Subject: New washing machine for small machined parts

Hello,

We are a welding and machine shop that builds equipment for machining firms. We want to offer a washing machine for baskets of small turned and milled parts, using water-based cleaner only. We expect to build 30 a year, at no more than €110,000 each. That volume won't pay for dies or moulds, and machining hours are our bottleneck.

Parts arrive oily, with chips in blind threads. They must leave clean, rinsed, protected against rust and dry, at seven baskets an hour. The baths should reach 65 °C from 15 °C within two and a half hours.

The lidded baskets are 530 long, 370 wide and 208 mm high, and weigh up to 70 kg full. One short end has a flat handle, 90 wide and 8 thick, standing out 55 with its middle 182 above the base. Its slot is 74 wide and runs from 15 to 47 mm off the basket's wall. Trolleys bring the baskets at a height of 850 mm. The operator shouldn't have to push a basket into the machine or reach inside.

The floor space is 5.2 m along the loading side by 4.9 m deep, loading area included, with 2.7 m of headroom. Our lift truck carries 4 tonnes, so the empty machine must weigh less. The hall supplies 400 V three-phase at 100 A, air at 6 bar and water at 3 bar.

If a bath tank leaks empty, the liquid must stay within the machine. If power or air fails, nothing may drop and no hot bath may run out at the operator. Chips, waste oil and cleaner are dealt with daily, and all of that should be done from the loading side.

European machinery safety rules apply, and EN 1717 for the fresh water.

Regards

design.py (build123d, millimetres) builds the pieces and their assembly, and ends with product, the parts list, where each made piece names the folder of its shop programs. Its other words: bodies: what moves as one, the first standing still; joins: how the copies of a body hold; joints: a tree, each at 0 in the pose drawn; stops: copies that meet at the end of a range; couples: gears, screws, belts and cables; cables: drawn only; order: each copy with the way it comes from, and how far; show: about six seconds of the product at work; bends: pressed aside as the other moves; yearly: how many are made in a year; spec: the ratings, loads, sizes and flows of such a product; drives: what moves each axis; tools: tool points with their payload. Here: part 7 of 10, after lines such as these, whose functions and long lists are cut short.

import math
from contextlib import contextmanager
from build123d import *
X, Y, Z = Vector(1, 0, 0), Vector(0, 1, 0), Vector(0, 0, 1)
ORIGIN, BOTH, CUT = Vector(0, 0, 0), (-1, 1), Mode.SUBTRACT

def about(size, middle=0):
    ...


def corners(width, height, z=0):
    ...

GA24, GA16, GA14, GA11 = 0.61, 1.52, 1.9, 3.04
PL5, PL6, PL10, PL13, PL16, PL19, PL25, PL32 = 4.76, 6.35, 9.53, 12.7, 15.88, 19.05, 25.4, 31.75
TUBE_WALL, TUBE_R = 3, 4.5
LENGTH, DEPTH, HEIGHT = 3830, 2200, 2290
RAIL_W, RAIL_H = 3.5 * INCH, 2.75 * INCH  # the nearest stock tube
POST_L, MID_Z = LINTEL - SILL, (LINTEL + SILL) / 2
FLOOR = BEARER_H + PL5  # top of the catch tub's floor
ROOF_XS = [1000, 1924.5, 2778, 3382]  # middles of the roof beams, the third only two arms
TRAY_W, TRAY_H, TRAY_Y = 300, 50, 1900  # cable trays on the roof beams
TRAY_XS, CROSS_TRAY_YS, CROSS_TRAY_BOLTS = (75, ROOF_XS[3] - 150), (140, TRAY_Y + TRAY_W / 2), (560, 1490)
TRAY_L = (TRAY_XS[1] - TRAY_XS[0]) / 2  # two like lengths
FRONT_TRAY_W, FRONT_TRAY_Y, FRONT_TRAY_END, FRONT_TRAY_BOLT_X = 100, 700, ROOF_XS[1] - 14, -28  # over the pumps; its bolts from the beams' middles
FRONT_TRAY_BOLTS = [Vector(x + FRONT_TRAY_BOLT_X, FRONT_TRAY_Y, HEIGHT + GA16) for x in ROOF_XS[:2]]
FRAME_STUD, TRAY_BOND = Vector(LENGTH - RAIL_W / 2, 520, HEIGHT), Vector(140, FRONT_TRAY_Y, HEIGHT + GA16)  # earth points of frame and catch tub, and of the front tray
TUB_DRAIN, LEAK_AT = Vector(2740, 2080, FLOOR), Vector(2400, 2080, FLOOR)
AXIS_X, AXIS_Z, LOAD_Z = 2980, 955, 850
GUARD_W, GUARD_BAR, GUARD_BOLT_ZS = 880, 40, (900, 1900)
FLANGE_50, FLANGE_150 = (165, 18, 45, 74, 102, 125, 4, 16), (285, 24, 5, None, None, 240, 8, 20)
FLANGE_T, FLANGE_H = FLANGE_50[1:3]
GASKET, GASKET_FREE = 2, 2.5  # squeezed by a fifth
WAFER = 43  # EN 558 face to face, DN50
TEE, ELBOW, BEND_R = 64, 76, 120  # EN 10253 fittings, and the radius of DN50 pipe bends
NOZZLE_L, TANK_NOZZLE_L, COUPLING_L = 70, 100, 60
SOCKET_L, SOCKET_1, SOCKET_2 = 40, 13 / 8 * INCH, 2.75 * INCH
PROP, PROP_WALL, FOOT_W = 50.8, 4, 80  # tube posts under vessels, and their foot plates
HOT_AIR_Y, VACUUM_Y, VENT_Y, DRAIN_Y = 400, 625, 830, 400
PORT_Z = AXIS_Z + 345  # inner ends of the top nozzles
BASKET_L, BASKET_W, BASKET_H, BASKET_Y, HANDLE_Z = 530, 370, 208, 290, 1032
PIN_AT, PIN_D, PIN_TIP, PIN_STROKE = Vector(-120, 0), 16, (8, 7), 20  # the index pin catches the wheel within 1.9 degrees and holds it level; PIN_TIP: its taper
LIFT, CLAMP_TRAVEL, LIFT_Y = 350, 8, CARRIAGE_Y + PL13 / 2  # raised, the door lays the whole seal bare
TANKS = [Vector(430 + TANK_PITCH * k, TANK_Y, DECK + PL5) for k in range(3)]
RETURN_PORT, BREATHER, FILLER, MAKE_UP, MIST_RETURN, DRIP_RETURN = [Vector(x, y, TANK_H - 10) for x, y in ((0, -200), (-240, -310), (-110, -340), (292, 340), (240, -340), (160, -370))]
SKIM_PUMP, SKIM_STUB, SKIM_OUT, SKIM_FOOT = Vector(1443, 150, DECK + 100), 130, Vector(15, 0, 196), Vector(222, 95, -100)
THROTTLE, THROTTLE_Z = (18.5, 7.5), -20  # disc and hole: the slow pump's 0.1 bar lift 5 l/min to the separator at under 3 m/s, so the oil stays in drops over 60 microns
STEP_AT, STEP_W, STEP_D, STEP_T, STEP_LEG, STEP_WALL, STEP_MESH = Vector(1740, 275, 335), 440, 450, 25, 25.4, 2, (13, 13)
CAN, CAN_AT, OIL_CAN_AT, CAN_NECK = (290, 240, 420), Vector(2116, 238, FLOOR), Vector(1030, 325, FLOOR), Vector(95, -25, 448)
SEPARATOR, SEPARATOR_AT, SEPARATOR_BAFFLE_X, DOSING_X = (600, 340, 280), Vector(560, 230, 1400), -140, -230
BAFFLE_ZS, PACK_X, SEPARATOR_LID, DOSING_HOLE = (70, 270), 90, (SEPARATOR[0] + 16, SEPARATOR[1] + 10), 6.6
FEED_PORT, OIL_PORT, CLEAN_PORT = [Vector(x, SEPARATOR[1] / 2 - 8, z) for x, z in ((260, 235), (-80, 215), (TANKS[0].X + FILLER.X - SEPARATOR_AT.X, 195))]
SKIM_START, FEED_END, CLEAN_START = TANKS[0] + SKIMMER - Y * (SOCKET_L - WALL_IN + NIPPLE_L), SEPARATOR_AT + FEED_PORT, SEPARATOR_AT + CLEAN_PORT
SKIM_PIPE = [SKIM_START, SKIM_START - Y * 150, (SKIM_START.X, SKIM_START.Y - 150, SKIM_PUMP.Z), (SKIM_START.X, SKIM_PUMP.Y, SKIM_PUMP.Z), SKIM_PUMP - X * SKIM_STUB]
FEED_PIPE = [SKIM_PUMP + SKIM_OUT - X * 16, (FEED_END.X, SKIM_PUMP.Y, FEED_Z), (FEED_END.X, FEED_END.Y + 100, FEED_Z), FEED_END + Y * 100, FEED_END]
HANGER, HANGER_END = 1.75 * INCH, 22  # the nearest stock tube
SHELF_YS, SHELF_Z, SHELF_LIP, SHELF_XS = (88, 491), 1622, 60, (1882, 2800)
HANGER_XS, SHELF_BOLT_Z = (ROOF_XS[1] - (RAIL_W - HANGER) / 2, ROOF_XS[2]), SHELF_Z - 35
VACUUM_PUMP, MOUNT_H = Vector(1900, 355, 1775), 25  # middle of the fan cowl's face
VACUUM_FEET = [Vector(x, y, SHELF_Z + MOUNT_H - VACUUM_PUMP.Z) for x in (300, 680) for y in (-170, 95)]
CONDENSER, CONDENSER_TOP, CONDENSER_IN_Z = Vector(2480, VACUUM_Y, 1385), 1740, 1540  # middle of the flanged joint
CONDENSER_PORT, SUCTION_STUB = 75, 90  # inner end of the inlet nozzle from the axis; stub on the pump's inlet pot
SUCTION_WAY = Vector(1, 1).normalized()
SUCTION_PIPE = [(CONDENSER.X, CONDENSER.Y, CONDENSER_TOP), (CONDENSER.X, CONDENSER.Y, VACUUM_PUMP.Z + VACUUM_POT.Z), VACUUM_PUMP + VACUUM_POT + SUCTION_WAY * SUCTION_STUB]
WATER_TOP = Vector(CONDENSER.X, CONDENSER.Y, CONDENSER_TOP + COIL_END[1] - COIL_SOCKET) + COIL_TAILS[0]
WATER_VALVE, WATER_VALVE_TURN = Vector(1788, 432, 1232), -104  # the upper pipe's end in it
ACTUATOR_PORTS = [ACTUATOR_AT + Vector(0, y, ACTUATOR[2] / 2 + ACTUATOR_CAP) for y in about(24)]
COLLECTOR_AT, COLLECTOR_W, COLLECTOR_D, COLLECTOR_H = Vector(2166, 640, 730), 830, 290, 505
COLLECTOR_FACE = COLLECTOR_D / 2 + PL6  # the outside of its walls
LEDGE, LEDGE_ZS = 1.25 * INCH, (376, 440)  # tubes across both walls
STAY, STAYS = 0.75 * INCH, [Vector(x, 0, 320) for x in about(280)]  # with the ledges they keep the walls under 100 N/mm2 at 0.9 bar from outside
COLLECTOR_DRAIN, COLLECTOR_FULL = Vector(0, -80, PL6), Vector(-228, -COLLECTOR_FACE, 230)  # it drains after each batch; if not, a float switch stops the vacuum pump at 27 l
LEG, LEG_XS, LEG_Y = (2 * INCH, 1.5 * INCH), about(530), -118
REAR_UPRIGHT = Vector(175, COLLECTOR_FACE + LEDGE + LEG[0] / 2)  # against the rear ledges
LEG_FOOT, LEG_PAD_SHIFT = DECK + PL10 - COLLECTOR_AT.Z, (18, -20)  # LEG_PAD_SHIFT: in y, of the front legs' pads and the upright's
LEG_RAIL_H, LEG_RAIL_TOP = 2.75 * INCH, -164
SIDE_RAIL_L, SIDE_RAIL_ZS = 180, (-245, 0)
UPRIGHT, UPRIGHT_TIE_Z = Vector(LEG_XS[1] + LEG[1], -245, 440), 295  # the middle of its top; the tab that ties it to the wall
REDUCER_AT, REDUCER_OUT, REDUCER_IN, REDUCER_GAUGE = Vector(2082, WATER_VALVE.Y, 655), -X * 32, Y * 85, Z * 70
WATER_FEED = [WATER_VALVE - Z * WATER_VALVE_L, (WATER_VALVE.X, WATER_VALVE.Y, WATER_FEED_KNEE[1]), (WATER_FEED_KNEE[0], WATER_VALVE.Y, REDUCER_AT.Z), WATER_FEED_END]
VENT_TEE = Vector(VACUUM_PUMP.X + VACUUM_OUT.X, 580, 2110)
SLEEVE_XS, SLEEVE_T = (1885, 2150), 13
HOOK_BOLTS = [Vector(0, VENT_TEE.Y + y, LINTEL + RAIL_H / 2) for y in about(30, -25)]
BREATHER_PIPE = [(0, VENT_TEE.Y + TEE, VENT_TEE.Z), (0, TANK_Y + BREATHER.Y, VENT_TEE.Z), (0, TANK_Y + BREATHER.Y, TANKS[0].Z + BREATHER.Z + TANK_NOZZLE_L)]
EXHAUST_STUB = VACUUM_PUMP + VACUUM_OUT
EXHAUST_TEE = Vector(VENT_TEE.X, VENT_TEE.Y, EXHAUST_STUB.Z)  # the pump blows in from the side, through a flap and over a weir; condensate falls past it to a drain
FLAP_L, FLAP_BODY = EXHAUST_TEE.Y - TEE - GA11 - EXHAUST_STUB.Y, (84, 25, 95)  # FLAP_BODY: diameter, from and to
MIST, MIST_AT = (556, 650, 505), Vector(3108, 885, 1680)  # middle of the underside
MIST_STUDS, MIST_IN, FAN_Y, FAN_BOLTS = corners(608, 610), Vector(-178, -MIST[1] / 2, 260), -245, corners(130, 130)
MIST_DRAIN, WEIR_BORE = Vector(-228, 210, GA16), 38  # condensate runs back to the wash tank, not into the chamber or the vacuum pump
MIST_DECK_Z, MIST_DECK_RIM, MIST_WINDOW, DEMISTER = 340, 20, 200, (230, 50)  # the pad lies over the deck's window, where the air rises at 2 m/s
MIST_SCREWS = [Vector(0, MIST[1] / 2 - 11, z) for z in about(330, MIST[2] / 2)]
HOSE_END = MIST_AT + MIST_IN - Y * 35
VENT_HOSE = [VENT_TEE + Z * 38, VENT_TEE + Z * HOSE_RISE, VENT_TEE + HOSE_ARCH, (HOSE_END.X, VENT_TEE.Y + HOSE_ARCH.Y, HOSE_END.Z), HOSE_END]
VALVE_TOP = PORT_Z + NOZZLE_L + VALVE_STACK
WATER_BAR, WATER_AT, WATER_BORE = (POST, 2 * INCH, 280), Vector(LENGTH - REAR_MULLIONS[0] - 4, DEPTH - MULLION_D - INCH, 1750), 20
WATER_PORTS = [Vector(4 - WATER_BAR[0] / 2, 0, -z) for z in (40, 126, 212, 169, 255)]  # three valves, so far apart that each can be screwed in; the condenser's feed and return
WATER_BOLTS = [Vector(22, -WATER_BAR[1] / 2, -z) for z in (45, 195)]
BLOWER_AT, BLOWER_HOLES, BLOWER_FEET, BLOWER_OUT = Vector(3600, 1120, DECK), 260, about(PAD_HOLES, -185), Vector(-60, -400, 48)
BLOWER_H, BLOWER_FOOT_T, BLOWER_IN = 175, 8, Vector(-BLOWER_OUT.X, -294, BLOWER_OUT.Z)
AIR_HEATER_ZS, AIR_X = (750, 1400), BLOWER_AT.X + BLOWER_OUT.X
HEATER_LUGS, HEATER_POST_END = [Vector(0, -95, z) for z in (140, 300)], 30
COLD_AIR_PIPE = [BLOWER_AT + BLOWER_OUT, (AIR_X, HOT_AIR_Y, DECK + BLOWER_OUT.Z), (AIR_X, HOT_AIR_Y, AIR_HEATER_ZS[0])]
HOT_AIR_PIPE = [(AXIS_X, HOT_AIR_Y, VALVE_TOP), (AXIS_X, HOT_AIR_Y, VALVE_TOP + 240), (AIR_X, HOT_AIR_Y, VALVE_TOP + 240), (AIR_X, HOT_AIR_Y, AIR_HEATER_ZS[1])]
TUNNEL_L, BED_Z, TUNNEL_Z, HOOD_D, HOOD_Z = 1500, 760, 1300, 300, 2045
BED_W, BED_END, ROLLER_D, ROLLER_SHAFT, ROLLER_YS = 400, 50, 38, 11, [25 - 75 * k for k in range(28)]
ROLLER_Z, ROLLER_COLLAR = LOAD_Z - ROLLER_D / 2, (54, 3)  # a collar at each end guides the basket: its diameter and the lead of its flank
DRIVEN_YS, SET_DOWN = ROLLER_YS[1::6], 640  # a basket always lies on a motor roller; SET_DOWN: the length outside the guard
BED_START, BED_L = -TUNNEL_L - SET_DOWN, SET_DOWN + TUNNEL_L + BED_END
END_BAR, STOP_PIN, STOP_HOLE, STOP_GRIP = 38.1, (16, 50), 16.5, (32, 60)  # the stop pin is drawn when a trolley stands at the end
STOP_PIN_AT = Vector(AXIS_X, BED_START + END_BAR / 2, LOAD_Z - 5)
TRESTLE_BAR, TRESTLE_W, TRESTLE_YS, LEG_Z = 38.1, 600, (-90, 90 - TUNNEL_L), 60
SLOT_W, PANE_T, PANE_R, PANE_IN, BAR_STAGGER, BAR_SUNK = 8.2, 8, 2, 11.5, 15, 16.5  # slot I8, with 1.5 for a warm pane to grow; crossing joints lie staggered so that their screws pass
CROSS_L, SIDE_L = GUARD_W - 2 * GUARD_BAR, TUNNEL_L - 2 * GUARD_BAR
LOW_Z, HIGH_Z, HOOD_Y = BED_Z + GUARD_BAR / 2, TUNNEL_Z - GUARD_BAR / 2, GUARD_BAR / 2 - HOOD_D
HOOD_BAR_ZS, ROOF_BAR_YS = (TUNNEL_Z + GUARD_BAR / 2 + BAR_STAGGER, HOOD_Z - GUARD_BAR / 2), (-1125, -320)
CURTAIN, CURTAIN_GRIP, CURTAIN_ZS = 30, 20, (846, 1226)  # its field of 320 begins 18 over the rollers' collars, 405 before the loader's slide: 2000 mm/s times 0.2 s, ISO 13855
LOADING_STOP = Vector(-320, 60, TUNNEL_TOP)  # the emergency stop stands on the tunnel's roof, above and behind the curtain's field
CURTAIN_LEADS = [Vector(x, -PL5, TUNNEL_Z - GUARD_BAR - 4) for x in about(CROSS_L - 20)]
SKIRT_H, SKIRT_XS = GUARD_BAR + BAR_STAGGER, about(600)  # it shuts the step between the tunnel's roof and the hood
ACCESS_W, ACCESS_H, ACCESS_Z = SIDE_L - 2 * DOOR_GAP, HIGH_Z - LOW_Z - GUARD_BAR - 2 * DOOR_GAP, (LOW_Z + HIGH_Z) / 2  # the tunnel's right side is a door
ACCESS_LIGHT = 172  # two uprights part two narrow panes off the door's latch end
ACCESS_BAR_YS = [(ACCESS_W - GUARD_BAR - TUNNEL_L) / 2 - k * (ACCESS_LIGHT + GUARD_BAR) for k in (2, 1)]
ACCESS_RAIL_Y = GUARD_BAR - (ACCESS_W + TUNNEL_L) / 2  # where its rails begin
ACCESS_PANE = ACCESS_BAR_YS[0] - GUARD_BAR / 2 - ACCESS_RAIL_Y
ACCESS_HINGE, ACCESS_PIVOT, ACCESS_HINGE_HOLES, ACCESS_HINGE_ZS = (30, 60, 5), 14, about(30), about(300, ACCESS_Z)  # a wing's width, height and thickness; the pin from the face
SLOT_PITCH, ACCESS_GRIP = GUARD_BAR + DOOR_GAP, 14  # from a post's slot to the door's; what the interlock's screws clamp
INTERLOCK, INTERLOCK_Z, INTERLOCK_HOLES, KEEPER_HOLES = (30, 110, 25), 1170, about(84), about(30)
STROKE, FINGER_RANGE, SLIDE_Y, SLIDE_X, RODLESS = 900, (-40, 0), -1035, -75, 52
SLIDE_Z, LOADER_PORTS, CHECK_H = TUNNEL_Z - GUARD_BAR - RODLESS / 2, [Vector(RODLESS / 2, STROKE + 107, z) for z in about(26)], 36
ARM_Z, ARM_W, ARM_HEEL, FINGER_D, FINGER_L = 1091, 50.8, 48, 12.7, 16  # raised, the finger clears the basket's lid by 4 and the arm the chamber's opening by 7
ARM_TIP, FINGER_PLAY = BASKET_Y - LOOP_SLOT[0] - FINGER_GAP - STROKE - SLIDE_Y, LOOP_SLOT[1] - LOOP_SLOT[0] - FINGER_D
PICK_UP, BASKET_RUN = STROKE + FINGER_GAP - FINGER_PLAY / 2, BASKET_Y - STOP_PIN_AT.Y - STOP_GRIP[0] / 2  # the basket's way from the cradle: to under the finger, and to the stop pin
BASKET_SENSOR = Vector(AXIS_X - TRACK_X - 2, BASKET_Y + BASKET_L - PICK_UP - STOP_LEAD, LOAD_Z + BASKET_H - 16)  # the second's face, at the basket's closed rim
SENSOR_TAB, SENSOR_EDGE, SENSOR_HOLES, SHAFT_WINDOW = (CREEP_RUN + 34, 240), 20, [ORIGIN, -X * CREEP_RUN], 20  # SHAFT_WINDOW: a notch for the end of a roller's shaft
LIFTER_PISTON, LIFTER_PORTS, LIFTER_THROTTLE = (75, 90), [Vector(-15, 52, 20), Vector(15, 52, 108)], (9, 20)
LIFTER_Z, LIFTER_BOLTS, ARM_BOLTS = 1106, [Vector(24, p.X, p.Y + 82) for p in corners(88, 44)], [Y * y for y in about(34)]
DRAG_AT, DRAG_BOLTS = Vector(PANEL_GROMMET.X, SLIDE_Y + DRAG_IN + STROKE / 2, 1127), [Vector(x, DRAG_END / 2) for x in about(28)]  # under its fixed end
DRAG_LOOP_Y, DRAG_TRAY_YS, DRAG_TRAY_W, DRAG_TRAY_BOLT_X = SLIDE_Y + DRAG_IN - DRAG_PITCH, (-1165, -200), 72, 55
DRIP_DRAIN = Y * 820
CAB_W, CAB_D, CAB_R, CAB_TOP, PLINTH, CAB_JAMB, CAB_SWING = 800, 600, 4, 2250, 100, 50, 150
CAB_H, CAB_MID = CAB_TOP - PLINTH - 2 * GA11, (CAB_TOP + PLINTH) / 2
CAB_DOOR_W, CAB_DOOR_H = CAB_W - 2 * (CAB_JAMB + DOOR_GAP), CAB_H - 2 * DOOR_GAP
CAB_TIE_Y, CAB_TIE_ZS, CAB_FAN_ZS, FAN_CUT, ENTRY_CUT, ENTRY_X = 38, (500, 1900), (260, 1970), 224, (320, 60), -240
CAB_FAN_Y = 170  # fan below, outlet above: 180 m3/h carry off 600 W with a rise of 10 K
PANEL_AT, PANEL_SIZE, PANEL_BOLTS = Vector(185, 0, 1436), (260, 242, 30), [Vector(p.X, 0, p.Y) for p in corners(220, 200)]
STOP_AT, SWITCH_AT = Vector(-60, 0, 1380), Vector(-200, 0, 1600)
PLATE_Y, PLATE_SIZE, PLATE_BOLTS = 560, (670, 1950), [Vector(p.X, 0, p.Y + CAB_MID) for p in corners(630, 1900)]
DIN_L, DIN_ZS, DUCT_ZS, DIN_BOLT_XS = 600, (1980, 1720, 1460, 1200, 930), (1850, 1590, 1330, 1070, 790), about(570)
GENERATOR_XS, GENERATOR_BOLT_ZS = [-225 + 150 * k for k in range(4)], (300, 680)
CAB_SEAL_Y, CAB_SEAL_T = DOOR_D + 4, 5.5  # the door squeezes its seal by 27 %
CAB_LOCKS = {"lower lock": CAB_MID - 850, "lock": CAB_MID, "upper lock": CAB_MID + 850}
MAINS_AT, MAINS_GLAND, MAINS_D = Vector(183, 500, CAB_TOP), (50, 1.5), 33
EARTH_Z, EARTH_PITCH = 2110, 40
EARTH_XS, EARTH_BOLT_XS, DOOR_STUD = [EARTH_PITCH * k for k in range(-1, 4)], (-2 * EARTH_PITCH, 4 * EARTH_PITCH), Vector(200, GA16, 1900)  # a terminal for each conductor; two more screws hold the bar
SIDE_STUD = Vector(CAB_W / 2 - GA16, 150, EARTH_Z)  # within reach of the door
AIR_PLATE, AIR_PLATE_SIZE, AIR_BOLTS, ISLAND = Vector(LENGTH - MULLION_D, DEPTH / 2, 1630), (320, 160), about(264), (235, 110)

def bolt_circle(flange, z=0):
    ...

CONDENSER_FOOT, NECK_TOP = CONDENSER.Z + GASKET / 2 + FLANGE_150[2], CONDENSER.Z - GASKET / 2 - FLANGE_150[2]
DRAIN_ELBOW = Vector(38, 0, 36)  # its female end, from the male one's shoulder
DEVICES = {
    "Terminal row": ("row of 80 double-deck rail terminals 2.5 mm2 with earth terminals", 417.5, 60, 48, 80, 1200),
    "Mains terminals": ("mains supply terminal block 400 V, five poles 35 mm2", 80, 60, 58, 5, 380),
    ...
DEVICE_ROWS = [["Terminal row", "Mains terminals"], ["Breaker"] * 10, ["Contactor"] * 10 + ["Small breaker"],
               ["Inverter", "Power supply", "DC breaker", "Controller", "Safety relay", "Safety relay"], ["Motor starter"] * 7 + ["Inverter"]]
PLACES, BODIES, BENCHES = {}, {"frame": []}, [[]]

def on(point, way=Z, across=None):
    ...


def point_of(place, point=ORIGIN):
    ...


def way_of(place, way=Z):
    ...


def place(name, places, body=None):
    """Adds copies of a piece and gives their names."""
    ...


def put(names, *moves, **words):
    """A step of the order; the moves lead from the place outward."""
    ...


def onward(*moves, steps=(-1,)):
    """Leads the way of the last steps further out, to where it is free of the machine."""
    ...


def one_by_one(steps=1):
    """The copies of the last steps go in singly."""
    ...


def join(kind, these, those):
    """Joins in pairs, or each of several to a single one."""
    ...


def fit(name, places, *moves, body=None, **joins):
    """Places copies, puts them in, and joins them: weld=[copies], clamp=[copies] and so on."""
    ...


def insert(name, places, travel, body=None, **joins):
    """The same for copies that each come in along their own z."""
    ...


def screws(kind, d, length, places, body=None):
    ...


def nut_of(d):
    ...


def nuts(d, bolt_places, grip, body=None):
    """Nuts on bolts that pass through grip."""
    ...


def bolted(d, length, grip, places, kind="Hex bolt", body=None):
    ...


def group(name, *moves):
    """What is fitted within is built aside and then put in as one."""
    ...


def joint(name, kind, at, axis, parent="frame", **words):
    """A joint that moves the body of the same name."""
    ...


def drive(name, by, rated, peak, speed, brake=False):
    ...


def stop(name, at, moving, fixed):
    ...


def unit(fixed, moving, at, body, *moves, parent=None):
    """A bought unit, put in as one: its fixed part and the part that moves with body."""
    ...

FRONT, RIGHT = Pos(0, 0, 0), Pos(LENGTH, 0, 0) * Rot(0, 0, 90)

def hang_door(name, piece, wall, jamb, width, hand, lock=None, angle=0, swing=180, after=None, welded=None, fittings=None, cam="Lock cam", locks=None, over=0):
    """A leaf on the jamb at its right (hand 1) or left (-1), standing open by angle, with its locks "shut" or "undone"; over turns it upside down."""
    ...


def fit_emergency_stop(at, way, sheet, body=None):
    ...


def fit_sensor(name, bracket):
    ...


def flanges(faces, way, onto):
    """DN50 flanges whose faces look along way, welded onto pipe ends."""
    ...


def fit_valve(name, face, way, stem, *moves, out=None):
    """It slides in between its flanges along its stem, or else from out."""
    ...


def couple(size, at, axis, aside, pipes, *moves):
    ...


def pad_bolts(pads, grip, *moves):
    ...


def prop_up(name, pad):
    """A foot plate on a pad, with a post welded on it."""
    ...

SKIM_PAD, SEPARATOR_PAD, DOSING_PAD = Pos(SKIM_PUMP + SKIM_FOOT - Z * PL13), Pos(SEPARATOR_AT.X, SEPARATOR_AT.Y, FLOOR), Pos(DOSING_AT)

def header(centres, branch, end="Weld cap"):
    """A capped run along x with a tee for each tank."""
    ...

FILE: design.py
def build_bath_care():
    length, _, height = SEPARATOR
    with group("oil separator", Z * 200):
        post = prop_up("Separator post", SEPARATOR_PAD)
        trough = fit("Separator trough", Pos(SEPARATOR_AT), Z * 30, weld=post)
        insert("Separator end", [on(SEPARATOR_AT + Vector(side * length / 2, 0, height / 2), X * side) for side in BOTH], 30, weld=trough)
        fit("Separator baffle", on(SEPARATOR_AT + Vector(SEPARATOR_BAFFLE_X, 0, sum(BAFFLE_ZS) / 2), X), Z * 250, weld=trough)
        fit("Make-up stub", on(SEPARATOR_AT + OIL_PORT, Y), Y * 30, weld=trough)
        fit("Clean pipe", Pos(CLEAN_START), Y * 30, weld=trough)
        fit("Plate pack", Pos(SEPARATOR_AT + Vector(PACK_X, 0, GA11)), Z * 300, rests=trough)
        fit("Separator lid", Pos(SEPARATOR_AT + Z * height), Z * 50, rests=trough)
    pad_bolts([SEPARATOR_PAD], PL10, Z * 150)
    feed = fit("Feed pipe", Pos(FEED_PIPE[0]), Y * 30, Z * 200, X * 300, weld=trough)
    with group("skimming pump", X * 40, Z * 150, -Y * 400):
        parts = put(place("Skimming pump casing", Pos(SKIM_PUMP)) + place("Skimming pump motor", Pos(SKIM_PUMP)) + place("Skimming pump rotor", Pos(SKIM_PUMP), "skimming pump"))
        fit("Throttle disc", Pos(SKIM_PUMP + SKIM_OUT + Z * THROTTLE_Z), Z * 30)
        fit("Feed elbow", Pos(SKIM_PUMP + SKIM_OUT), Z * 30, crimp=feed)  # a union nut and olive grip the pipe
    pad_bolts([SKIM_PAD], 10)
    joint("skimming pump", "hinge", SKIM_PUMP + X * 100, X)
    drive("skimming pump", parts[1:], 1.65, 3, 4140)
    skim = fit("Skim pipe", Pos(SKIM_START), Z * 100, -Y * 40)
    couple("DN25", SKIM_START, Y, X, skim + ["Pipe nipple-1"])
    couple("DN25", SKIM_PIPE[-1], X, Y, skim + parts[:1], Z * 100)
    fit("Dosing pump", DOSING_PAD * Pos(0, 0, PL13), Z * 100)
    pad_bolts([DOSING_PAD], 10, Y * 60)


def stand_loose_things():
    fit("Canister", Pos(OIL_CAN_AT), Z * 350, -X * 60, -Y * 600, rests=["Floor plate-1"])
    detergent = fit("Canister", Pos(CAN_AT), Z * 350, -X * 500, -Y * 500, rests=["Floor plate-2"])
    fit("Suction lance", Pos(CAN_AT + CAN_NECK), Z * 460, -X * 500, -Y * 500, rests=detergent)
    with group("step", Z * 240, -X * 150, Z * 110, -Y * 600):
        grating = fit("Step grating", Pos(STEP_AT))
        feet = [Pos(Vector(STEP_AT.X, STEP_AT.Y, FLOOR) + p) for p in corners(STEP_W - STEP_LEG, STEP_D - STEP_LEG)]
        fit("Step leg", feet, -Z * 30, weld=grating, rests=["Floor plate-2"])


HEATER_PAD = Pos(AIR_X, HOT_AIR_Y + HEATER_LUGS[0].Y - PROP / 2, FLOOR)
COLLECTOR_FEET = [COLLECTOR_AT + Vector(p.X, p.Y, LEG_FOOT) for p in (*[Vector(x, LEG_Y) for x in LEG_XS], UPRIGHT, REAR_UPRIGHT)]
COLLECTOR_PADS = [Pos(p.X, p.Y + shift, FLOOR) * Rot(0, 0, turn) for p, shift, turn in zip(COLLECTOR_FEET, (LEG_PAD_SHIFT[0], *LEG_PAD_SHIFT, 0), (0, 0, 90, 0))]


def weld_collector(behind):
    """The rear upright stands beyond the supply header, and is welded to the ledges once the collector is in place."""
    shell = fit("Collector shell", Pos(COLLECTOR_AT))
    rear = fit("Collector wall", Pos(COLLECTOR_AT + Y * COLLECTOR_FACE) * Rot(0, 0, 180), Y * 30, weld=shell)
    stays = fit("Collector stay", [on(COLLECTOR_AT + p - Y * COLLECTOR_D / 2, Y) for p in STAYS], Z * 250, weld=rear)
    front = fit("Collector wall", Pos(COLLECTOR_AT - Y * COLLECTOR_FACE), -Y * 30, weld=shell + stays)
    for side, wall in zip(BOTH, (front, rear)):
        ledges = fit("Collector ledge", [on(COLLECTOR_AT + Vector(-COLLECTOR_W / 2, side * (COLLECTOR_FACE + LEDGE / 2), z), X) for z in LEDGE_ZS], Y * side * 50, weld=wall)
    top = fit("Collector top", Pos(COLLECTOR_AT + Z * COLLECTOR_H), Z * 30, weld=shell + front + rear)
    neck = fit("Collector neck", Pos(CONDENSER.X, CONDENSER.Y, COLLECTOR_AT.Z + COLLECTOR_H + PL6), Z * 30, weld=top)
    fit("Flange DN150", Pos(CONDENSER - Z * GASKET / 2), Z * 30, weld=neck)
    sockets = [on(COLLECTOR_AT + COLLECTOR_DRAIN, -Z), *[Pos(COLLECTOR_AT) * Rot(0, 0, turn) * on(COLLECTOR_FULL + Y * PL6, -Y) for turn in (0, 180)]]
    insert("Small socket", sockets, 50, weld=shell + front + rear)
    left, right, forward = COLLECTOR_FEET[:3]
    legs = fit("Collector leg", [Pos(left) * Rot(0, 0, 180), Pos(right)], -Z * 200, weld=shell)
    rail = fit("Collector rail", on(COLLECTOR_AT + Vector(LEG_XS[0] + LEG[0] / 2, LEG_Y, LEG_RAIL_TOP - LEG_RAIL_H / 2), X), -Y * 100, weld=legs)
    fit("Stand tab", Pos(REDUCER_AT.X, REDUCER_AT.Y + REDUCER_IN.Y, COLLECTOR_AT.Z + LEG_RAIL_TOP), -Y * 100, weld=rail)
    rails = fit("Collector side rail", [on((right.X, right.Y - LEG[1] / 2, COLLECTOR_AT.Z + z), -Y) for z in SIDE_RAIL_ZS], -Y * 60, weld=legs[1:])
    tie = fit("Stand tab", on(COLLECTOR_AT + Vector(UPRIGHT.X - LEG[1] / 2, -COLLECTOR_FACE, UPRIGHT_TIE_Z), -Y, Z), -Y * 60, weld=front)
    upright = fit("Collector upright", Pos(forward), -Y * 150, weld=rails + tie)
    fit("Foot plate", [pad * Pos(0, 0, PL13) for pad in COLLECTOR_PADS[:3]], -Z * 30, weld=legs + upright)
    join("weld", behind, ledges)
    return [socket * Pos(0, 0, SOCKET_L) for socket in sockets]


def build_condenser():
    def level(z):
        return Pos(CONDENSER.X, CONDENSER.Y, z)

    lower = level(CONDENSER.Z - GASKET / 2)
    foot = fit("Foot plate", COLLECTOR_PADS[3] * Pos(0, 0, PL13), Z * 150, -Y * 600, -X * 2500)
    pad_bolts(COLLECTOR_PADS[3:], PL10, Z * 150, -Y * 900)
    behind = fit("Collector upright", Pos(COLLECTOR_FEET[3]), Z * 30, -Y * 50, Z * 2300, weld=foot)
    with group("collector", Z * 20, -Y * 190, Z * 130, -X * 2650):
        drain, full, flush = weld_collector(behind)
        insert("Socket plug", [flush], 20)
        insert("Level switch", [full], 150)
        insert("Drain elbow", [drain], 30)
        insert("Sump valve", [on(point_of(drain, DRAIN_ELBOW), X)], 30)
    pad_bolts(COLLECTOR_PADS[:2], PL10, Z * 150, -Y * 250, -X * 2600)
    pad_bolts(COLLECTOR_PADS[2:3], PL10, Z * 150, -X * 2600)
    fit("Gasket DN150", lower, Z * 50)
    inlet = Vector(CONDENSER.X + CONDENSER_PORT, CONDENSER.Y, CONDENSER_IN_Z)
    with group("condenser", Z * 200):
        flange = fit("Flange DN150", on(CONDENSER + Z * GASKET / 2, -Z))
        shell = fit("Condenser shell", level(CONDENSER_FOOT), Z * 30, weld=flange)
        flanges([inlet + X * (NOZZLE_L + FLANGE_H)], X, fit("Short nozzle", on(inlet, X), X * 80, weld=shell))
        with group("condenser head", Z * 300):
            head = fit("Condenser head", level(CONDENSER_TOP), weld=shell)
            fit("Cooling coil", level(CONDENSER_TOP), -Z * 60, weld=head)
            fit("Suction pipe", Pos(SUCTION_PIPE[0]), Z * 60, weld=head)
    bolted(20, 80, 2 * FLANGE_150[1] + GASKET, [lower * on(p, -Z) for p in bolt_circle(FLANGE_150, -FLANGE_150[1])])
    one_by_one(2)
    onward(-Y * 200, -X * 120, -Y * 500, steps=(-10, -9))
    fit_valve("vacuum valve", inlet + X * (NOZZLE_L + FLANGE_H), X, Z)


def build_cooling_water():
    upper = fit("Water pipe", Pos(WATER_TOP), Z * 70, -X * 2500, solder=["Cooling coil-1"])
    seat = Pos(WATER_VALVE) * Rot(0, 0, WATER_VALVE_TURN)
    with group("water valve", -Z * 30, -Y * 200, -X * 1950):
        valve = put(place("Water valve", seat) + place("Actuator caps", seat))[:1]
        insert("Air elbow", [seat * on(port, Z, way) for port, way in zip(ACTUATOR_PORTS, (-Y, -X))], 20)  # the second is the spring chamber's vent
    lower = fit("Water feed pipe", Pos(WATER_FEED[0]), -Z * 60, -Y * 200, -X * 2000)
    join("crimp", valve, upper + lower)
    with group("water inlet", X * 30, -Y * 200, -X * 2200):
        fit("Pressure reducer", Pos(REDUCER_AT), crimp=lower)
        insert("Filter gauge", [Pos(REDUCER_AT + REDUCER_GAUGE) * Rot(0, 0, -45)], 20)
    fit("Hose tail", on(REDUCER_AT + REDUCER_IN + Y * GA11, Y), Y * 570, Z * 1850)


def hang_shelf():
    for y, turn, overhead in ((SHELF_YS[0] - HANGER / 2, 0, ["Long top rail-1"]), (SHELF_YS[1] + HANGER / 2, 180, ["Roof beam-2", "Roof arm-1"])):
        fit("Shelf hanger", [Pos(x, y, SHELF_BOLT_Z) * Rot(0, 0, turn) for x in HANGER_XS], -Z * 20, -X * 150, weld=overhead)
    fit("Mist box stud", [Pos(MIST_AT + p + Z * (MIST[2] + GA11)) for p in MIST_STUDS], -Z * 100, weld=["Roof arm-1", "Long roof arm-1", "Roof beam-3", "Roof beam-3"])


def build_vacuum_pump():
    fit("Shelf", Pos(sum(SHELF_XS) / 2, sum(SHELF_YS) / 2, SHELF_Z), Z * 150, -X * 950)
    for y, side in zip(SHELF_YS, (1, -1)):
        bolts = [on((x, y + side * GA11, SHELF_BOLT_Z), Y * side) for x in HANGER_XS]
        fit(nut_of(10), [at * on(-Z * (TUBE_WALL + GA11), -Z) for at in bolts], -Z * 45, -X * 120)
        one_by_one()
        screws("Hex bolt", 10, 20, bolts)
        onward(-Z * 50, -X * 120)
        one_by_one()
    feet = [Pos(VACUUM_PUMP + p - Z * MOUNT_H) for p in VACUUM_FEET]
    with group("vacuum pump", Z * 20, -Y * 35, Z * 100, -X * 850):
        parts = [copy for name in ("Vacuum motor cowl", "Vacuum pump body", "Vacuum motor") for copy in place(name, Pos(VACUUM_PUMP))]
        parts = put(parts + place("Vacuum pump rotor", Pos(VACUUM_PUMP), "vacuum pump"))
        fit("Rubber mount", feet, -Z * 30)
    nuts(8, feet, GA11)
    onward(-Z * 60)
    one_by_one()
    joint("vacuum pump", "hinge", VACUUM_PUMP + X * 300, X)
    drive("vacuum pump", parts[2:], 19.8, 50, 8700)


MIST_ROOF, MIST_FOOT = MIST_AT + Z * MIST[2], Vector(AXIS_X, VENT_Y, VALVE_TOP + TANK_NOZZLE_L)


def hang_mist_box():
    with group("mist box", -Z * 10, Y * 1500):
        body = fit("Mist box body", Pos(MIST_AT))
        front = fit("Mist box front", Pos(MIST_AT - Y * (MIST[1] / 2 + GA16)), -Y * 30, weld=body)
        below = fit("Tank nozzle", Pos(MIST_FOOT), -Z * 60, weld=body)
        fit("Make-up stub", on(MIST_AT + MIST_DRAIN, -Z), -Z * 30, weld=body)
        fit("Short nozzle", on(MIST_AT + MIST_IN + Y * 3, -Y), -Y * 30, weld=front)
        fit("Mist box sill", Pos(MIST_AT), Y * 60, weld=body)
        deck = fit("Mist box deck", Pos(MIST_AT + Z * MIST_DECK_Z), Z * 200, weld=body + front)
        fit("Mist box top", Pos(MIST_ROOF), Z * 60, weld=body + front)
        fit("Demister pad", Pos(MIST_AT + Z * MIST_DECK_Z), Z * 20, Y * 460, rests=deck)
        fit("Mist box back", Pos(MIST_AT), Y * 60)
        screws("Hex bolt", 6, 12, [on(MIST_AT + p + X * side * MIST[0] / 2, X * side) for side in BOTH for p in MIST_SCREWS])
    screws("Hex bolt", 10, 20, [on(MIST_ROOF + p, -Z) for p in MIST_STUDS])
    return below

def build_vents(breathers, below):
    couple("DN32", SUCTION_PIPE[-1], SUCTION_WAY, Z.cross(SUCTION_WAY), ["Suction pipe-1", "Vacuum pump body-1"])
    fan = MIST_ROOF + Vector(0, FAN_Y, GA11)
    parts = unit("Exhaust fan case", "Exhaust fan wheel", Pos(fan), "exhaust fan", Z * 200)
    screws("Hex bolt", 6, 12, [Pos(fan + p + Z * 3) for p in FAN_BOLTS])
    one_by_one()
    joint("exhaust fan", "hinge", fan + Z * 140, Z)
    drive("exhaust fan", parts, 0.3, 0.5, 15000)
    face = Vector(AXIS_X, VENT_Y, PORT_Z + NOZZLE_L + FLANGE_H)
    with group("vent riser", X * 250):
        riser = fit("Tank nozzle", Pos(AXIS_X, VENT_Y, VALVE_TOP))
        flanges([face + Z * WAFER], -Z, riser)
    fit_valve("vent valve", face, Z, X)
    onward(-Z * 20)
    couple("DN50", MIST_FOOT, Z, X, riser + below, Z * 20)
    centres = [Vector(tank.X + BREATHER.X, VENT_TEE.Y, VENT_TEE.Z) for tank in TANKS]
    with group("drip leg", Z * 600):
        exhaust = fit("Exhaust pipe", Pos(EXHAUST_TEE + Z * TEE))
        tee = fit("Weld tee", on(EXHAUST_TEE, -Y, Z), -Z * 30, weld=exhaust)
        floor = on(EXHAUST_TEE - Z * TEE, -Z)
        fit("Make-up stub", floor, -Z * 30, weld=fit("Header end", floor, -Z * 30, weld=tee))
        weir = fit("Vent weir", on(EXHAUST_TEE - Y * TEE, -Y), -Y * 30, weld=tee)
        flap = fit("Exhaust flap", on(EXHAUST_STUB + Y * FLAP_L, -Y), -Y * 30, weld=weir)
    with group("vent header", -X * 2700):
        tees = header(centres, Y)
        main = fit("Vent main", on(centres[-1] + X * TEE, X), X * 30, weld=tees[-1:])
        weir = fit("Vent weir", on(VENT_TEE - X * TEE, -X), X * 30, weld=main)
        tee = fit("Weld tee", on(VENT_TEE, -X, Z), X * 30, weld=weir)
        for side in BOTH:
            fit("Pipe lagging", on((SLEEVE_XS[0], VENT_TEE.Y, VENT_TEE.Z), X, Z * side), Z * side * 50, glue=main)
    for x, side in zip(ROOF_XS, (1, -1)):
        face = x + side * (RAIL_W / 2 + PL5)
        fit("Pipe hook", Pos(face + PL5 * (side < 0), VENT_TEE.Y, VENT_TEE.Z), X * side * 40, -Z * 35, -Y * 100)
        screws("Hex bolt", 6, 12, [on(p + X * face, X * side) for p in HOOK_BOLTS])
    for centre, branch_tee, breather, side in zip(centres, tees, breathers, (-1, 1, 1)):
        branch = fit("Breather pipe", Pos(centre + Y * TEE), Z * 20, -X * 70, weld=[branch_tee])
        couple("DN50", X * centre.X + BREATHER_PIPE[-1], Z, Y, branch + [breather], X * side * 100)
    join("weld", exhaust, tee)
    couple("DN50", EXHAUST_STUB, Y, X, flap + ["Vacuum pump body-1"])
    hose = fit("Vent hose", Pos(VENT_HOSE[0]), -Y * 40)
    join("clamp", put(place("Hose clip", [on(VENT_HOSE[0] + Z * 7, Z), on(HOSE_END - Y * 12, Y)]), along=hose[0]), hose)


def build_dryer():
    parts = unit("Blower case", "Blower wheel", Pos(BLOWER_AT), "blower", X * 20, Z * 150, Y * 450)
    screws("Hex bolt", 10, 20, [Pos(BLOWER_AT + Vector(x, y, BLOWER_FOOT_T)) for x in about(BLOWER_HOLES) for y in BLOWER_FEET])
    onward(-Y * 540, Z * 1100, X * 450)
    joint("blower", "hinge", BLOWER_AT + Vector(0, -150, BLOWER_H), Y)
    drive("blower", parts, 7.4, 18, 17100)
    cold = fit("Cold air pipe", Pos(COLD_AIR_PIPE[0]), -Y * 50, Z * 200, X * 400)
    couple("DN50", COLD_AIR_PIPE[0], Y, X, cold + parts[:1], -Y * 100)
    insert("Intake filter", [on(BLOWER_AT + BLOWER_IN, -Y)], 130)
    onward(Z * 200, X * 400)
    face = Vector(AXIS_X, HOT_AIR_Y, PORT_Z + NOZZLE_L + FLANGE_H)
    with group("hot air pipe", Z * 200):
        hot = fit("Hot air pipe", Pos(HOT_AIR_PIPE[0]))
        flanges([face + Z * WAFER], -Z, hot)
    fit_valve("hot air valve", face, Z, X, X * 60)
    with group("heater post", Z * 200):
        prop_up("Heater post", HEATER_PAD)
    pad_bolts([HEATER_PAD], PL10, -Y * 80)
    heater = fit("Air heater", Pos(COLD_AIR_PIPE[-1]), X * 400)
    screws("Cap screw", 8, 16, [on(lug + COLD_AIR_PIPE[-1] - Y * TUBE_WALL, -Y) for lug in HEATER_LUGS])
    couple("DN50", COLD_AIR_PIPE[-1], Z, Y, cold + heater)
    couple("DN50", HOT_AIR_PIPE[-1], Z, Y, hot + heater)


CAB_X = LENGTH + CAB_W / 2


def build_conveyor():
    with group("conveyor", -Y * 400):
        beams = fit("Trestle beam", [Pos(AXIS_X, y, BED_Z) for y in TRESTLE_YS])
        feet = [Pos(x, y, 0) for y in TRESTLE_YS for x in about(TRESTLE_W, AXIS_X)]
        legs = fit("Trestle leg", [at * Pos(0, 0, LEG_Z) for at in feet], -Z * 30, weld=beams)
        fit("Leg end", [at * Pos(0, 0, LEG_Z) for at in feet], -Z * 30, weld=legs)
        middle = Vector(AXIS_X, BED_START + BED_L / 2, BED_Z)
        left = fit("Left conveyor side", Pos(middle - X * BED_W / 2), Z * 50, weld=beams)
        tray = fit("Drip tray", Pos(middle), X * 50, Z * 150, weld=left + beams)
        insert("Small socket", [on(middle + DRIP_DRAIN, -Z)], 30, weld=tray)
        bar = fit("Conveyor end bar", Pos(STOP_PIN_AT), -Y * 100, weld=left)
        for k, y in enumerate(ROLLER_YS):
            name, centre, piece = f"conveyor roller {k + 1}", Vector(AXIS_X, y, ROLLER_Z), "Motor roller" if y in DRIVEN_YS else "Conveyor roller"
            parts = unit(f"{piece} shaft", piece, Pos(centre), name, X * 50, Z * 100)
            joint(name, "hinge", centre, X)
            if y in DRIVEN_YS:
                drive(name, parts, 1.2, 2.6, 690)  # 63 N; a full basket takes 25
        fit("Conveyor side", Pos(middle + X * BED_W / 2), X * 50, weld=beams + bar)
        tab = on((AXIS_X - BED_W / 2 - GA11, BASKET_SENSOR.Y, BASKET_SENSOR.Z), -X)
        insert("Sensor tab", [tab], 30, weld=left)
        insert("Position sensor", [on(BASKET_SENSOR, -X) * Pos(p) for p in SENSOR_HOLES], 40)
        insert("Sensor nut", [tab * Pos(p + Z * GA11) for p in SENSOR_HOLES], 60)
        fit("Levelling foot", feet, -Z * 60)
        insert("Drain cock", [on(middle + DRIP_DRAIN - Z * SOCKET_L, -Z)], 30)
    pin = fit("Stop pin", Pos(STOP_PIN_AT), Z * 100, body="stop pin")
    joint("stop pin", "slide", STOP_PIN_AT, Z, range=[0, STOP_PIN[1]], comes_out=True)
    stop("stop pin", 0, pin[0], bar[0])


def fit_with_nuts(name, at, length, side, zs, *moves):
    """A guard bar into whose slot, on that side of its y, nuts have been slid."""
    with group(f"{name.lower()} {len(PLACES.get(name, [])) + 1}", *moves):
        fit(name, at)
        fit("Slot nut", [at * on((0, side * GUARD_BAR / 2, z), Y * side) for z in zs], way_of(at) * length)


def guard_side(x, glazed):
    def joined(points, way):
        screws("Button screw", 8, 40, [on(Vector(p) + way * (GUARD_BAR / 2 - BAR_SUNK), way) for p in points])

    side_z, end_y = HOOD_BAR_ZS[1] - BAR_STAGGER, GUARD_BAR / 2 - TUNNEL_L
    fit("Guard rail", on((x, -GUARD_BAR, HIGH_Z), -Y))
    fit("Hood post", Pos(x, HOOD_Y, TUNNEL_Z), Z * 30)
    joined([(x, HOOD_Y, HIGH_Z)], -Z)
    fit("Hood side bar", on((x, -GUARD_BAR, side_z), -Y), Y * 30)
    fit_with_nuts("Guard end post", Pos(x, end_y, BED_Z), TUNNEL_Z - BED_Z, -1, [z - BED_Z for z in CURTAIN_ZS], -Y * 30)
    fit_with_nuts("Guard rail", on((x, -GUARD_BAR, LOW_Z), -Y), SIDE_L, -1, [-y - GUARD_BAR for y in TRESTLE_YS], Y * 30)
    joined([(x, HOOD_Y, side_z), (x, end_y, LOW_Z), (x, end_y, HIGH_Z)], -Y)
    if glazed:
        fit("Tunnel side pane", on((x, -TUNNEL_L / 2, ACCESS_Z), X), Y * TUNNEL_L)
    fit("Hood side pane", on((x, -HOOD_D / 2, (HIGH_Z + side_z) / 2), X), Y * HOOD_D)
    fit_with_nuts("Guard wall post", Pos(x, -GUARD_BAR / 2, BED_Z), HOOD_Z - BED_Z, 1, [z - BED_Z for z in GUARD_BOLT_ZS], Y * 30)
    joined([(x, -GUARD_BAR / 2, z) for z in (LOW_Z, HIGH_Z, side_z)], Y)


def build_guard():
    xs, left = about(GUARD_W - GUARD_BAR, AXIS_X), AXIS_X - CROSS_L / 2
    hood, roof = [(HOOD_Y, z) for z in HOOD_BAR_ZS], [(y, HIGH_Z) for y in ROOF_BAR_YS]
    with group("guard", -Y * 50, Z * 300):
        guard_side(xs[0], glazed=True)
        fit_with_nuts("Guard cross bar", on((left, *hood[0]), X, Z), CROSS_L, 1, [CROSS_L / 2 + x for x in SKIRT_XS], X * 30)
        fit("Guard cross bar", on((left, *hood[1]), X), X * 30)
        for y, z in roof:
            fit_with_nuts("Guard cross bar", on((left, y, z), X), CROSS_L, -1, [DRAG_AT.X + DRAG_TRAY_BOLT_X - left], X * 30)
        fit("Hood front pane", on((AXIS_X, HOOD_Y, sum(HOOD_BAR_ZS) / 2), Y), X * GUARD_W)
        fit("Tunnel roof pane", Pos(AXIS_X, sum(ROOF_BAR_YS) / 2, HIGH_Z), X * GUARD_W)
        with group("right guard side", X * 100):
            guard_side(xs[1], glazed=False)
        screws("Button screw", 8, 55, [on((AXIS_X + side * GUARD_W / 2, y, z), X * side) for side in BOTH for y, z in hood + roof])
        front = fit("Tunnel front", mouth := Pos(AXIS_X, -TUNNEL_L, 0), -Y * 100)
        insert("Lead grommet", [mouth * on(p, -Y) for p in CURTAIN_LEADS], 20, snap=front)
        fit_emergency_stop(mouth.position + LOADING_STOP, Z, PL5)
        fit("Light curtain", [Pos(x, -TUNNEL_L - PL5, CURTAIN_ZS[0]) for x in xs], -Y * 30)
        screws("Cap screw", 8, 35, [on((x, -TUNNEL_L - PL5 - CURTAIN_GRIP, z), -Y) for x in xs for z in CURTAIN_ZS])
        loader = unit("Loader cylinder", "Loader slide", barrel := Pos(AXIS_X + SLIDE_X, SLIDE_Y, SLIDE_Z), "loader", -Z * 100)
        insert("Loader check valve", [barrel * on(p, X) for p in LOADER_PORTS], 20)
        one_by_one()
        screws("Cap screw", 8, 35, [Pos(AXIS_X + SLIDE_X, y, TUNNEL_Z - BAR_SUNK) for y in ROOF_BAR_YS])
        fit("Hood skirt", Pos(AXIS_X, -HOOD_D, TUNNEL_Z), -Y * 30)
        screws("Cap screw", 8, 16, [on((AXIS_X + x, -HOOD_D - PL5, HOOD_BAR_ZS[0]), -Y) for x in SKIRT_XS])
        lifter, arm = Vector(AXIS_X, SLIDE_Y, LIFTER_Z), Vector(AXIS_X, SLIDE_Y, ARM_Z)
        finger = unit("Finger cylinder", "Finger yoke", Pos(lifter), "finger", X * 60, parent="loader")
        fit("Drag chain carrier", Pos(lifter), X * 60, body="loader")
        screws("Cap screw", 6, 60, [on(lifter + p + X * GA11, X) for p in LIFTER_BOLTS], "loader")
        insert("Cylinder switch", [on((AXIS_X + SLIDE_X - RODLESS / 2, SLIDE_Y + y, SLIDE_Z - 4), -X) for y in (0, STROKE)], 20, clamp=loader[:1])
        insert("Cylinder switch", [on(lifter + Vector(x, 52, sum(LIFTER_PISTON) / 2 + z), Y, Z) for x, z in zip(about(16), FINGER_RANGE)], 20, "loader", clamp=finger[:1])
        with group("drag chain", -Z * 150):
            fit("Drag chain tray", Pos(DRAG_AT))
            fit("Drag chain", Pos(DRAG_AT), Z * 150)
            screws("Cap screw", 4, 10, [Pos(DRAG_AT + p + Z * 2.5) for p in DRAG_BOLTS])
        screws("Cap screw", 8, 12, [on((DRAG_AT.X + DRAG_TRAY_BOLT_X, y, TUNNEL_Z - GUARD_BAR - GA14), -Z) for y in ROOF_BAR_YS])
        with group("loader arm", -Z * 60):
            fit("Loader finger", on(arm + Vector(0, ARM_TIP - FINGER_D / 2, -PL13), -Z), -Z * 30, body="finger", weld=fit("Loader arm", Pos(arm), body="finger"))
        screws("Cap screw", 8, 25, [on(arm + p - Z * PL13, -Z) for p in ARM_BOLTS], "finger")
    screws("Cap screw", 8, 14, [on((x, y, BED_Z - TUBE_WALL), -Z) for x in xs for y in TRESTLE_YS])
    onward(-Z * 60)
    screws("Cap screw", 8, 14, [on((x, TUBE_WALL, z), Y) for x in xs for z in GUARD_BOLT_ZS])
    onward(Y * 70, Z * 150, Y * 55, Z * 140)
    one_by_one()
    onward(Z * 120, steps=(-2,))
    opened = {"index pin": PIN_STROKE, "door clamp": CLAMP_TRAVEL, "door lift": LIFT}
    joint("loader", "slide", lifter, Y, range=[0, STROKE], after=opened)
    joint("finger", "slide", lifter, Z, "loader", range=list(FINGER_RANGE))
    joint("basket", "slide", (AXIS_X, BASKET_Y, LOAD_Z), Y, "cradle", range=[-BASKET_RUN, 0], after=opened, comes_out=True)
    drive("loader", loader, 483, 483, 250)
    drive("finger", finger, 227, 295, 100, brake=True)
    for name, ends, (fixed, moving) in (("loader", (0, STROKE), loader), ("finger", FINGER_RANGE, finger)):
        for at in ends:
            stop(name, at, moving, fixed)
    stop("basket", 0, "Basket-1", "Basket buffer-1")
    stop("basket", -BASKET_RUN, "Basket-1", "Stop pin-1")


def hang_access_door():
    name, face, middle = "access door", AXIS_X + GUARD_W / 2, Vector(AXIS_X + (GUARD_W - GUARD_BAR) / 2, -TUNNEL_L / 2, ACCESS_Z)
    stile_ys, rail_zs = about(ACCESS_W - GUARD_BAR, middle.Y), about(ACCESS_H - GUARD_BAR, ACCESS_Z)
    hinge_y, hinge_zs = stile_ys[0] - SLOT_PITCH / 2, [z + hole for z in ACCESS_HINGE_ZS for hole in ACCESS_HINGE_HOLES]

    def over_slot(y, zs, grip=0):
        return [on((face + grip, y, z), X) for z in zs]

    def screw_on(piece, y, z, holes, slid, body=None):
        fit("Slot nut", over_slot(y, [z + hole for hole in holes]), Z * slid, body=body)
        copy = fit(piece, over_slot(y, [z]), X * 40, body=body)
        screws("Cap screw", 8, 25, over_slot(y, [z + hole for hole in holes], ACCESS_GRIP), body)
        onward(X * 40)
        return copy[0]

    switch = screw_on("Interlock switch", stile_ys[1] + SLOT_PITCH, INTERLOCK_Z, INTERLOCK_HOLES, HOOD_Z - ACCESS_Z)
    fit("Slot nut", over_slot(stile_ys[0] - SLOT_PITCH, hinge_zs), -Z * (TUNNEL_Z - BED_Z))
    with group(name, X * 200):
        fit("Access door pane", on((middle.X, ACCESS_RAIL_Y + ACCESS_PANE / 2, ACCESS_Z), X), body=name)
        for y in ACCESS_BAR_YS:
            fit("Tunnel upright", Pos(middle.X, y, rail_zs[0] + GUARD_BAR / 2), Y * 30, body=name)
            fit("Narrow door pane", on((middle.X, y + (GUARD_BAR + ACCESS_LIGHT) / 2, ACCESS_Z), X), Y * 30, body=name)
        for z, side in zip(rail_zs, BOTH):
            fit("Access door rail", on((middle.X, ACCESS_RAIL_Y, z), Y, -X * side), Z * side * 30, body=name)
            screws("Button screw", 8, 40, [on((middle.X, y, z + side * (GUARD_BAR / 2 - BAR_SUNK)), Z * side) for y in ACCESS_BAR_YS], name)
        for y, side in zip(stile_ys, BOTH):
            fit("Access door stile", Pos(middle.X, y, ACCESS_Z - ACCESS_H / 2) * Rot(0, 0, 90 - 90 * side), Y * side * 30, body=name)
            screws("Button screw", 8, 40, [on((middle.X, y + side * (GUARD_BAR / 2 - BAR_SUNK), z), Y * side) for z in rail_zs], name)
        keeper = screw_on("Interlock keeper", stile_ys[1], INTERLOCK_Z, KEEPER_HOLES, ACCESS_H, name)
        fit("Slot nut", over_slot(stile_ys[0], hinge_zs), Z * ACCESS_H, body=name)
        for z in ACCESS_HINGE_ZS:
            unit("Access hinge post wing", "Access hinge door wing", Pos(face, hinge_y, z) * Rot(0, 0, 90), name, X * 30)
        screws("Cap screw", 8, 16, over_slot(stile_ys[0], hinge_zs, ACCESS_HINGE[2]), name)
    screws("Cap screw", 8, 16, over_slot(stile_ys[0] - SLOT_PITCH, hinge_zs, ACCESS_HINGE[2]))
    joint(name, "hinge", (face + ACCESS_PIVOT, hinge_y, ACCESS_Z), -Z, range=[0, 180], holds_by="hand")
    stop(name, 0, keeper, switch)


def build_cabinet():
    def on_plate(x, z, off=0):
        return on((CAB_X + x, PLATE_Y - off, z), -Y)

    with group("cabinet", X * 300):
        floor = fit("Cabinet floor", Pos(CAB_X, CAB_D / 2, PLINTH), Z * 30, weld=fit("Cabinet plinth", Pos(CAB_X, CAB_D / 2, 0)))
        sides = fit("Cabinet left side", Pos(LENGTH, 0, 0), Z * 30, weld=floor) + fit("Cabinet right side", Pos(LENGTH + CAB_W, 0, 0), Z * 30, weld=floor)
        rebate = fit("Cabinet rebate", Pos(CAB_X, CAB_SEAL_Y, CAB_MID), Z * CAB_TOP, weld=sides + floor)
        roof = fit("Cabinet roof", Pos(CAB_X, CAB_D / 2, CAB_TOP - GA11), Z * 30, weld=sides + rebate)
        back = fit("Cabinet back", Pos(CAB_X, CAB_D, CAB_MID), Y * 30, weld=sides)
        fit("Plate stud", [on(p + Vector(CAB_X, CAB_D), -Y) for p in PLATE_BOLTS], -Y * 700, weld=back)
        insert("Earth stud", [stud := on(X * CAB_X + SIDE_STUD, -X)], 80, weld=sides[1:])
        insert(nut_of(6), [stud * Pos(Z)], 80)
        with group("mounting plate", -Y * 700):
            fit("Mounting plate", Pos(CAB_X, PLATE_Y, 0))
            rails = fit("Device rail", [on_plate(0, z) for z in DIN_ZS], -Y * 30)
            fit("Wiring duct", [on_plate(0, z) for z in DUCT_ZS], -Y * 30)
            fit("Ultrasonic generator", [Pos(CAB_X + x, PLATE_Y, GENERATOR_BOLT_ZS[0]) for x in GENERATOR_XS], -Y * 30)
            screws("Hex bolt", 6, 12, [on_plate(x, z, 1 if z in DIN_ZS else 2) for x in DIN_BOLT_XS for z in DIN_ZS + DUCT_ZS] + [on_plate(x, z, 2) for x in GENERATOR_XS for z in GENERATOR_BOLT_ZS])
            fit("Earth bar", on_plate(0, EARTH_Z), -Y * 30)
            screws("Hex bolt", 6, 20, [on_plate(x, EARTH_Z, PL13) for x in EARTH_BOLT_XS])
            screws("Hex bolt", 6, 12, [on_plate(x, EARTH_Z, PL13) for x in EARTH_XS[:-1]])
            screws("Cap screw", 8, 12, [on_plate(EARTH_XS[-1], EARTH_Z, PL13)])
        screws("Cap screw", 8, 25, [on_plate(p.X, p.Z) for p in PLATE_BOLTS])
        for name, z in zip(("Cabinet fan", "Cabinet outlet"), CAB_FAN_ZS):
            fit(name, on((LENGTH + CAB_W, CAB_FAN_Y, z), X), X * 130, snap=sides[1:])
        fit("Cable entry", on((CAB_X + ENTRY_X, CAB_D / 2, CAB_TOP), Z, Y), Z * 50, snap=roof)
        insert("Mains gland", [Pos(X * CAB_X + MAINS_AT)], 30)
        insert("Gland nut", [on(X * CAB_X + MAINS_AT - Z * GA11, -Z)], 60)
        onward(-Y * CAB_D)
    bolted(8, 16, TUBE_WALL + GA16, [on((LENGTH - TUBE_WALL, CAB_TIE_Y, z), -X) for z in CAB_TIE_ZS], "Cap screw")
    onward(-X * 120, steps=(-2,))
    onward(X * 60)
    for rail, z, row in zip(rails, DIN_ZS, DEVICE_ROWS):
        x = DIN_BOLT_XS[0] + 10
        for name in row:
            fit(name, on_plate(x + DEVICES[name][1] / 2, z), -Y * 30, snap=[rail])
            x += DEVICES[name][1] + 0.5
    hang_door("cabinet door", "Cabinet door", FRONT, LENGTH + CAB_W - CAB_JAMB, CAB_DOOR_W, 1, "undone", swing=CAB_SWING,
              welded=("Earth stud", on(DOOR_STUD - Z * MID_Z, Y)), fittings=fit_controls, cam="Cabinet cam", locks=CAB_LOCKS)


def fit_controls(door):
    fit("Cabinet seal", Pos(CAB_X, 0, CAB_MID), Y * 50, body=door, glue=["Cabinet door-1"])
    fit("Operator panel", Pos(X * CAB_X + PANEL_AT), -Y * 30, body=door)
    screws("Hex bolt", 6, 12, [on(X * CAB_X + PANEL_AT + p + Y * GA16, Y) for p in PANEL_BOLTS], door)
    insert(nut_of(6), [on(X * CAB_X + DOOR_STUD + Y, Y)], 30, door)
    fit_emergency_stop(X * CAB_X + STOP_AT, -Y, GA16, door)
    fit("Main switch", on(X * CAB_X + SWITCH_AT + Y * GA16, -Y), Y * 40, body=door)
    insert("Main switch handle", [on(X * CAB_X + SWITCH_AT, -Y)], 40, door)


def fit_water():
    with group("water manifold", -Y * 100):
        fit("Water manifold", Pos(WATER_AT))
        insert("Make-up valve", [on(WATER_AT + p, -X) for p in WATER_PORTS[:3]], 20)
        insert("Hose tail", [on(WATER_AT + p, -X) for p in WATER_PORTS[3:]], 20)
    screws("Cap screw", 6, 60, [on(WATER_AT + p, -Y) for p in WATER_BOLTS])
    fit("Socket plug", on(TUB_DRAIN - Z * SOCKET_L, -Z), -Z * 20, Y * 200)
    fit_sensor("Leak sensor", Pos(LEAK_AT))


def fit_services():
    fit("Valve island", island := on(AIR_PLATE - X * GA11, -X), -X * 100)
    screws("Hex bolt", 6, 12, [island * Pos(x, 0, 3) for x in AIR_BOLTS])
    fit("Cable tray", [Pos(TRAY_XS[0] + x, TRAY_Y, HEIGHT) for x in (0, TRAY_L)], Z * 100)
    one_by_one()
    fit("Cross tray", Pos(ROOF_XS[3], 0, HEIGHT), Z * 100)
    screws("Button screw", 6, 12, [Pos(x, TRAY_Y, HEIGHT + GA16) for x in ROOF_XS[:3]] + [Pos(ROOF_XS[3], y, HEIGHT + GA16) for y in CROSS_TRAY_BOLTS])
    fit("Front tray", Pos(0, FRONT_TRAY_Y, HEIGHT), Z * 100)
    screws("Button screw", 6, 12, [Pos(p) for p in FRONT_TRAY_BOLTS])
    bolted(6, 12, GA16, [Pos(TRAY_BOND)])
    insert(nut_of(6), [Pos(FRAME_STUD + Z)], 30)


# ---------------------------------------------------------------- cables and hoses

LAYERS = {"power": (HEIGHT + 11, 1), "signal": (HEIGHT + 21, 0.5), "air": (HEIGHT + 29, 4)}  # height in the trays, and the gap to the next line
CABLES, LANES, BEAM_LANES = [], {layer: [] for layer in LAYERS}, {layer: [] for layer in LAYERS}
RIM_GAP = 26
OVER_Z = HEIGHT + TRAY_H + RIM_GAP  # where they cross a tray's rim
BEAM_DROP_X, CROSS_DROP_X = ROOF_XS[1] + RAIL_W / 2 + 15, ROOF_XS[3] - TRAY_W / 2 - RIM_GAP  # where they hang from the second roof beam and the cross tray
BEHIND_COLLECTOR = COLLECTOR_AT.Y + COLLECTOR_FACE + LEDGE + 10  # y of the lines that hang there
BLACK_CABLE, EARTH_CORE, AIR_TUBE, WATER_HOSE = "black rubber", "#9ab41e plastic", "#2a62c8 plastic", "#23324a plastic"
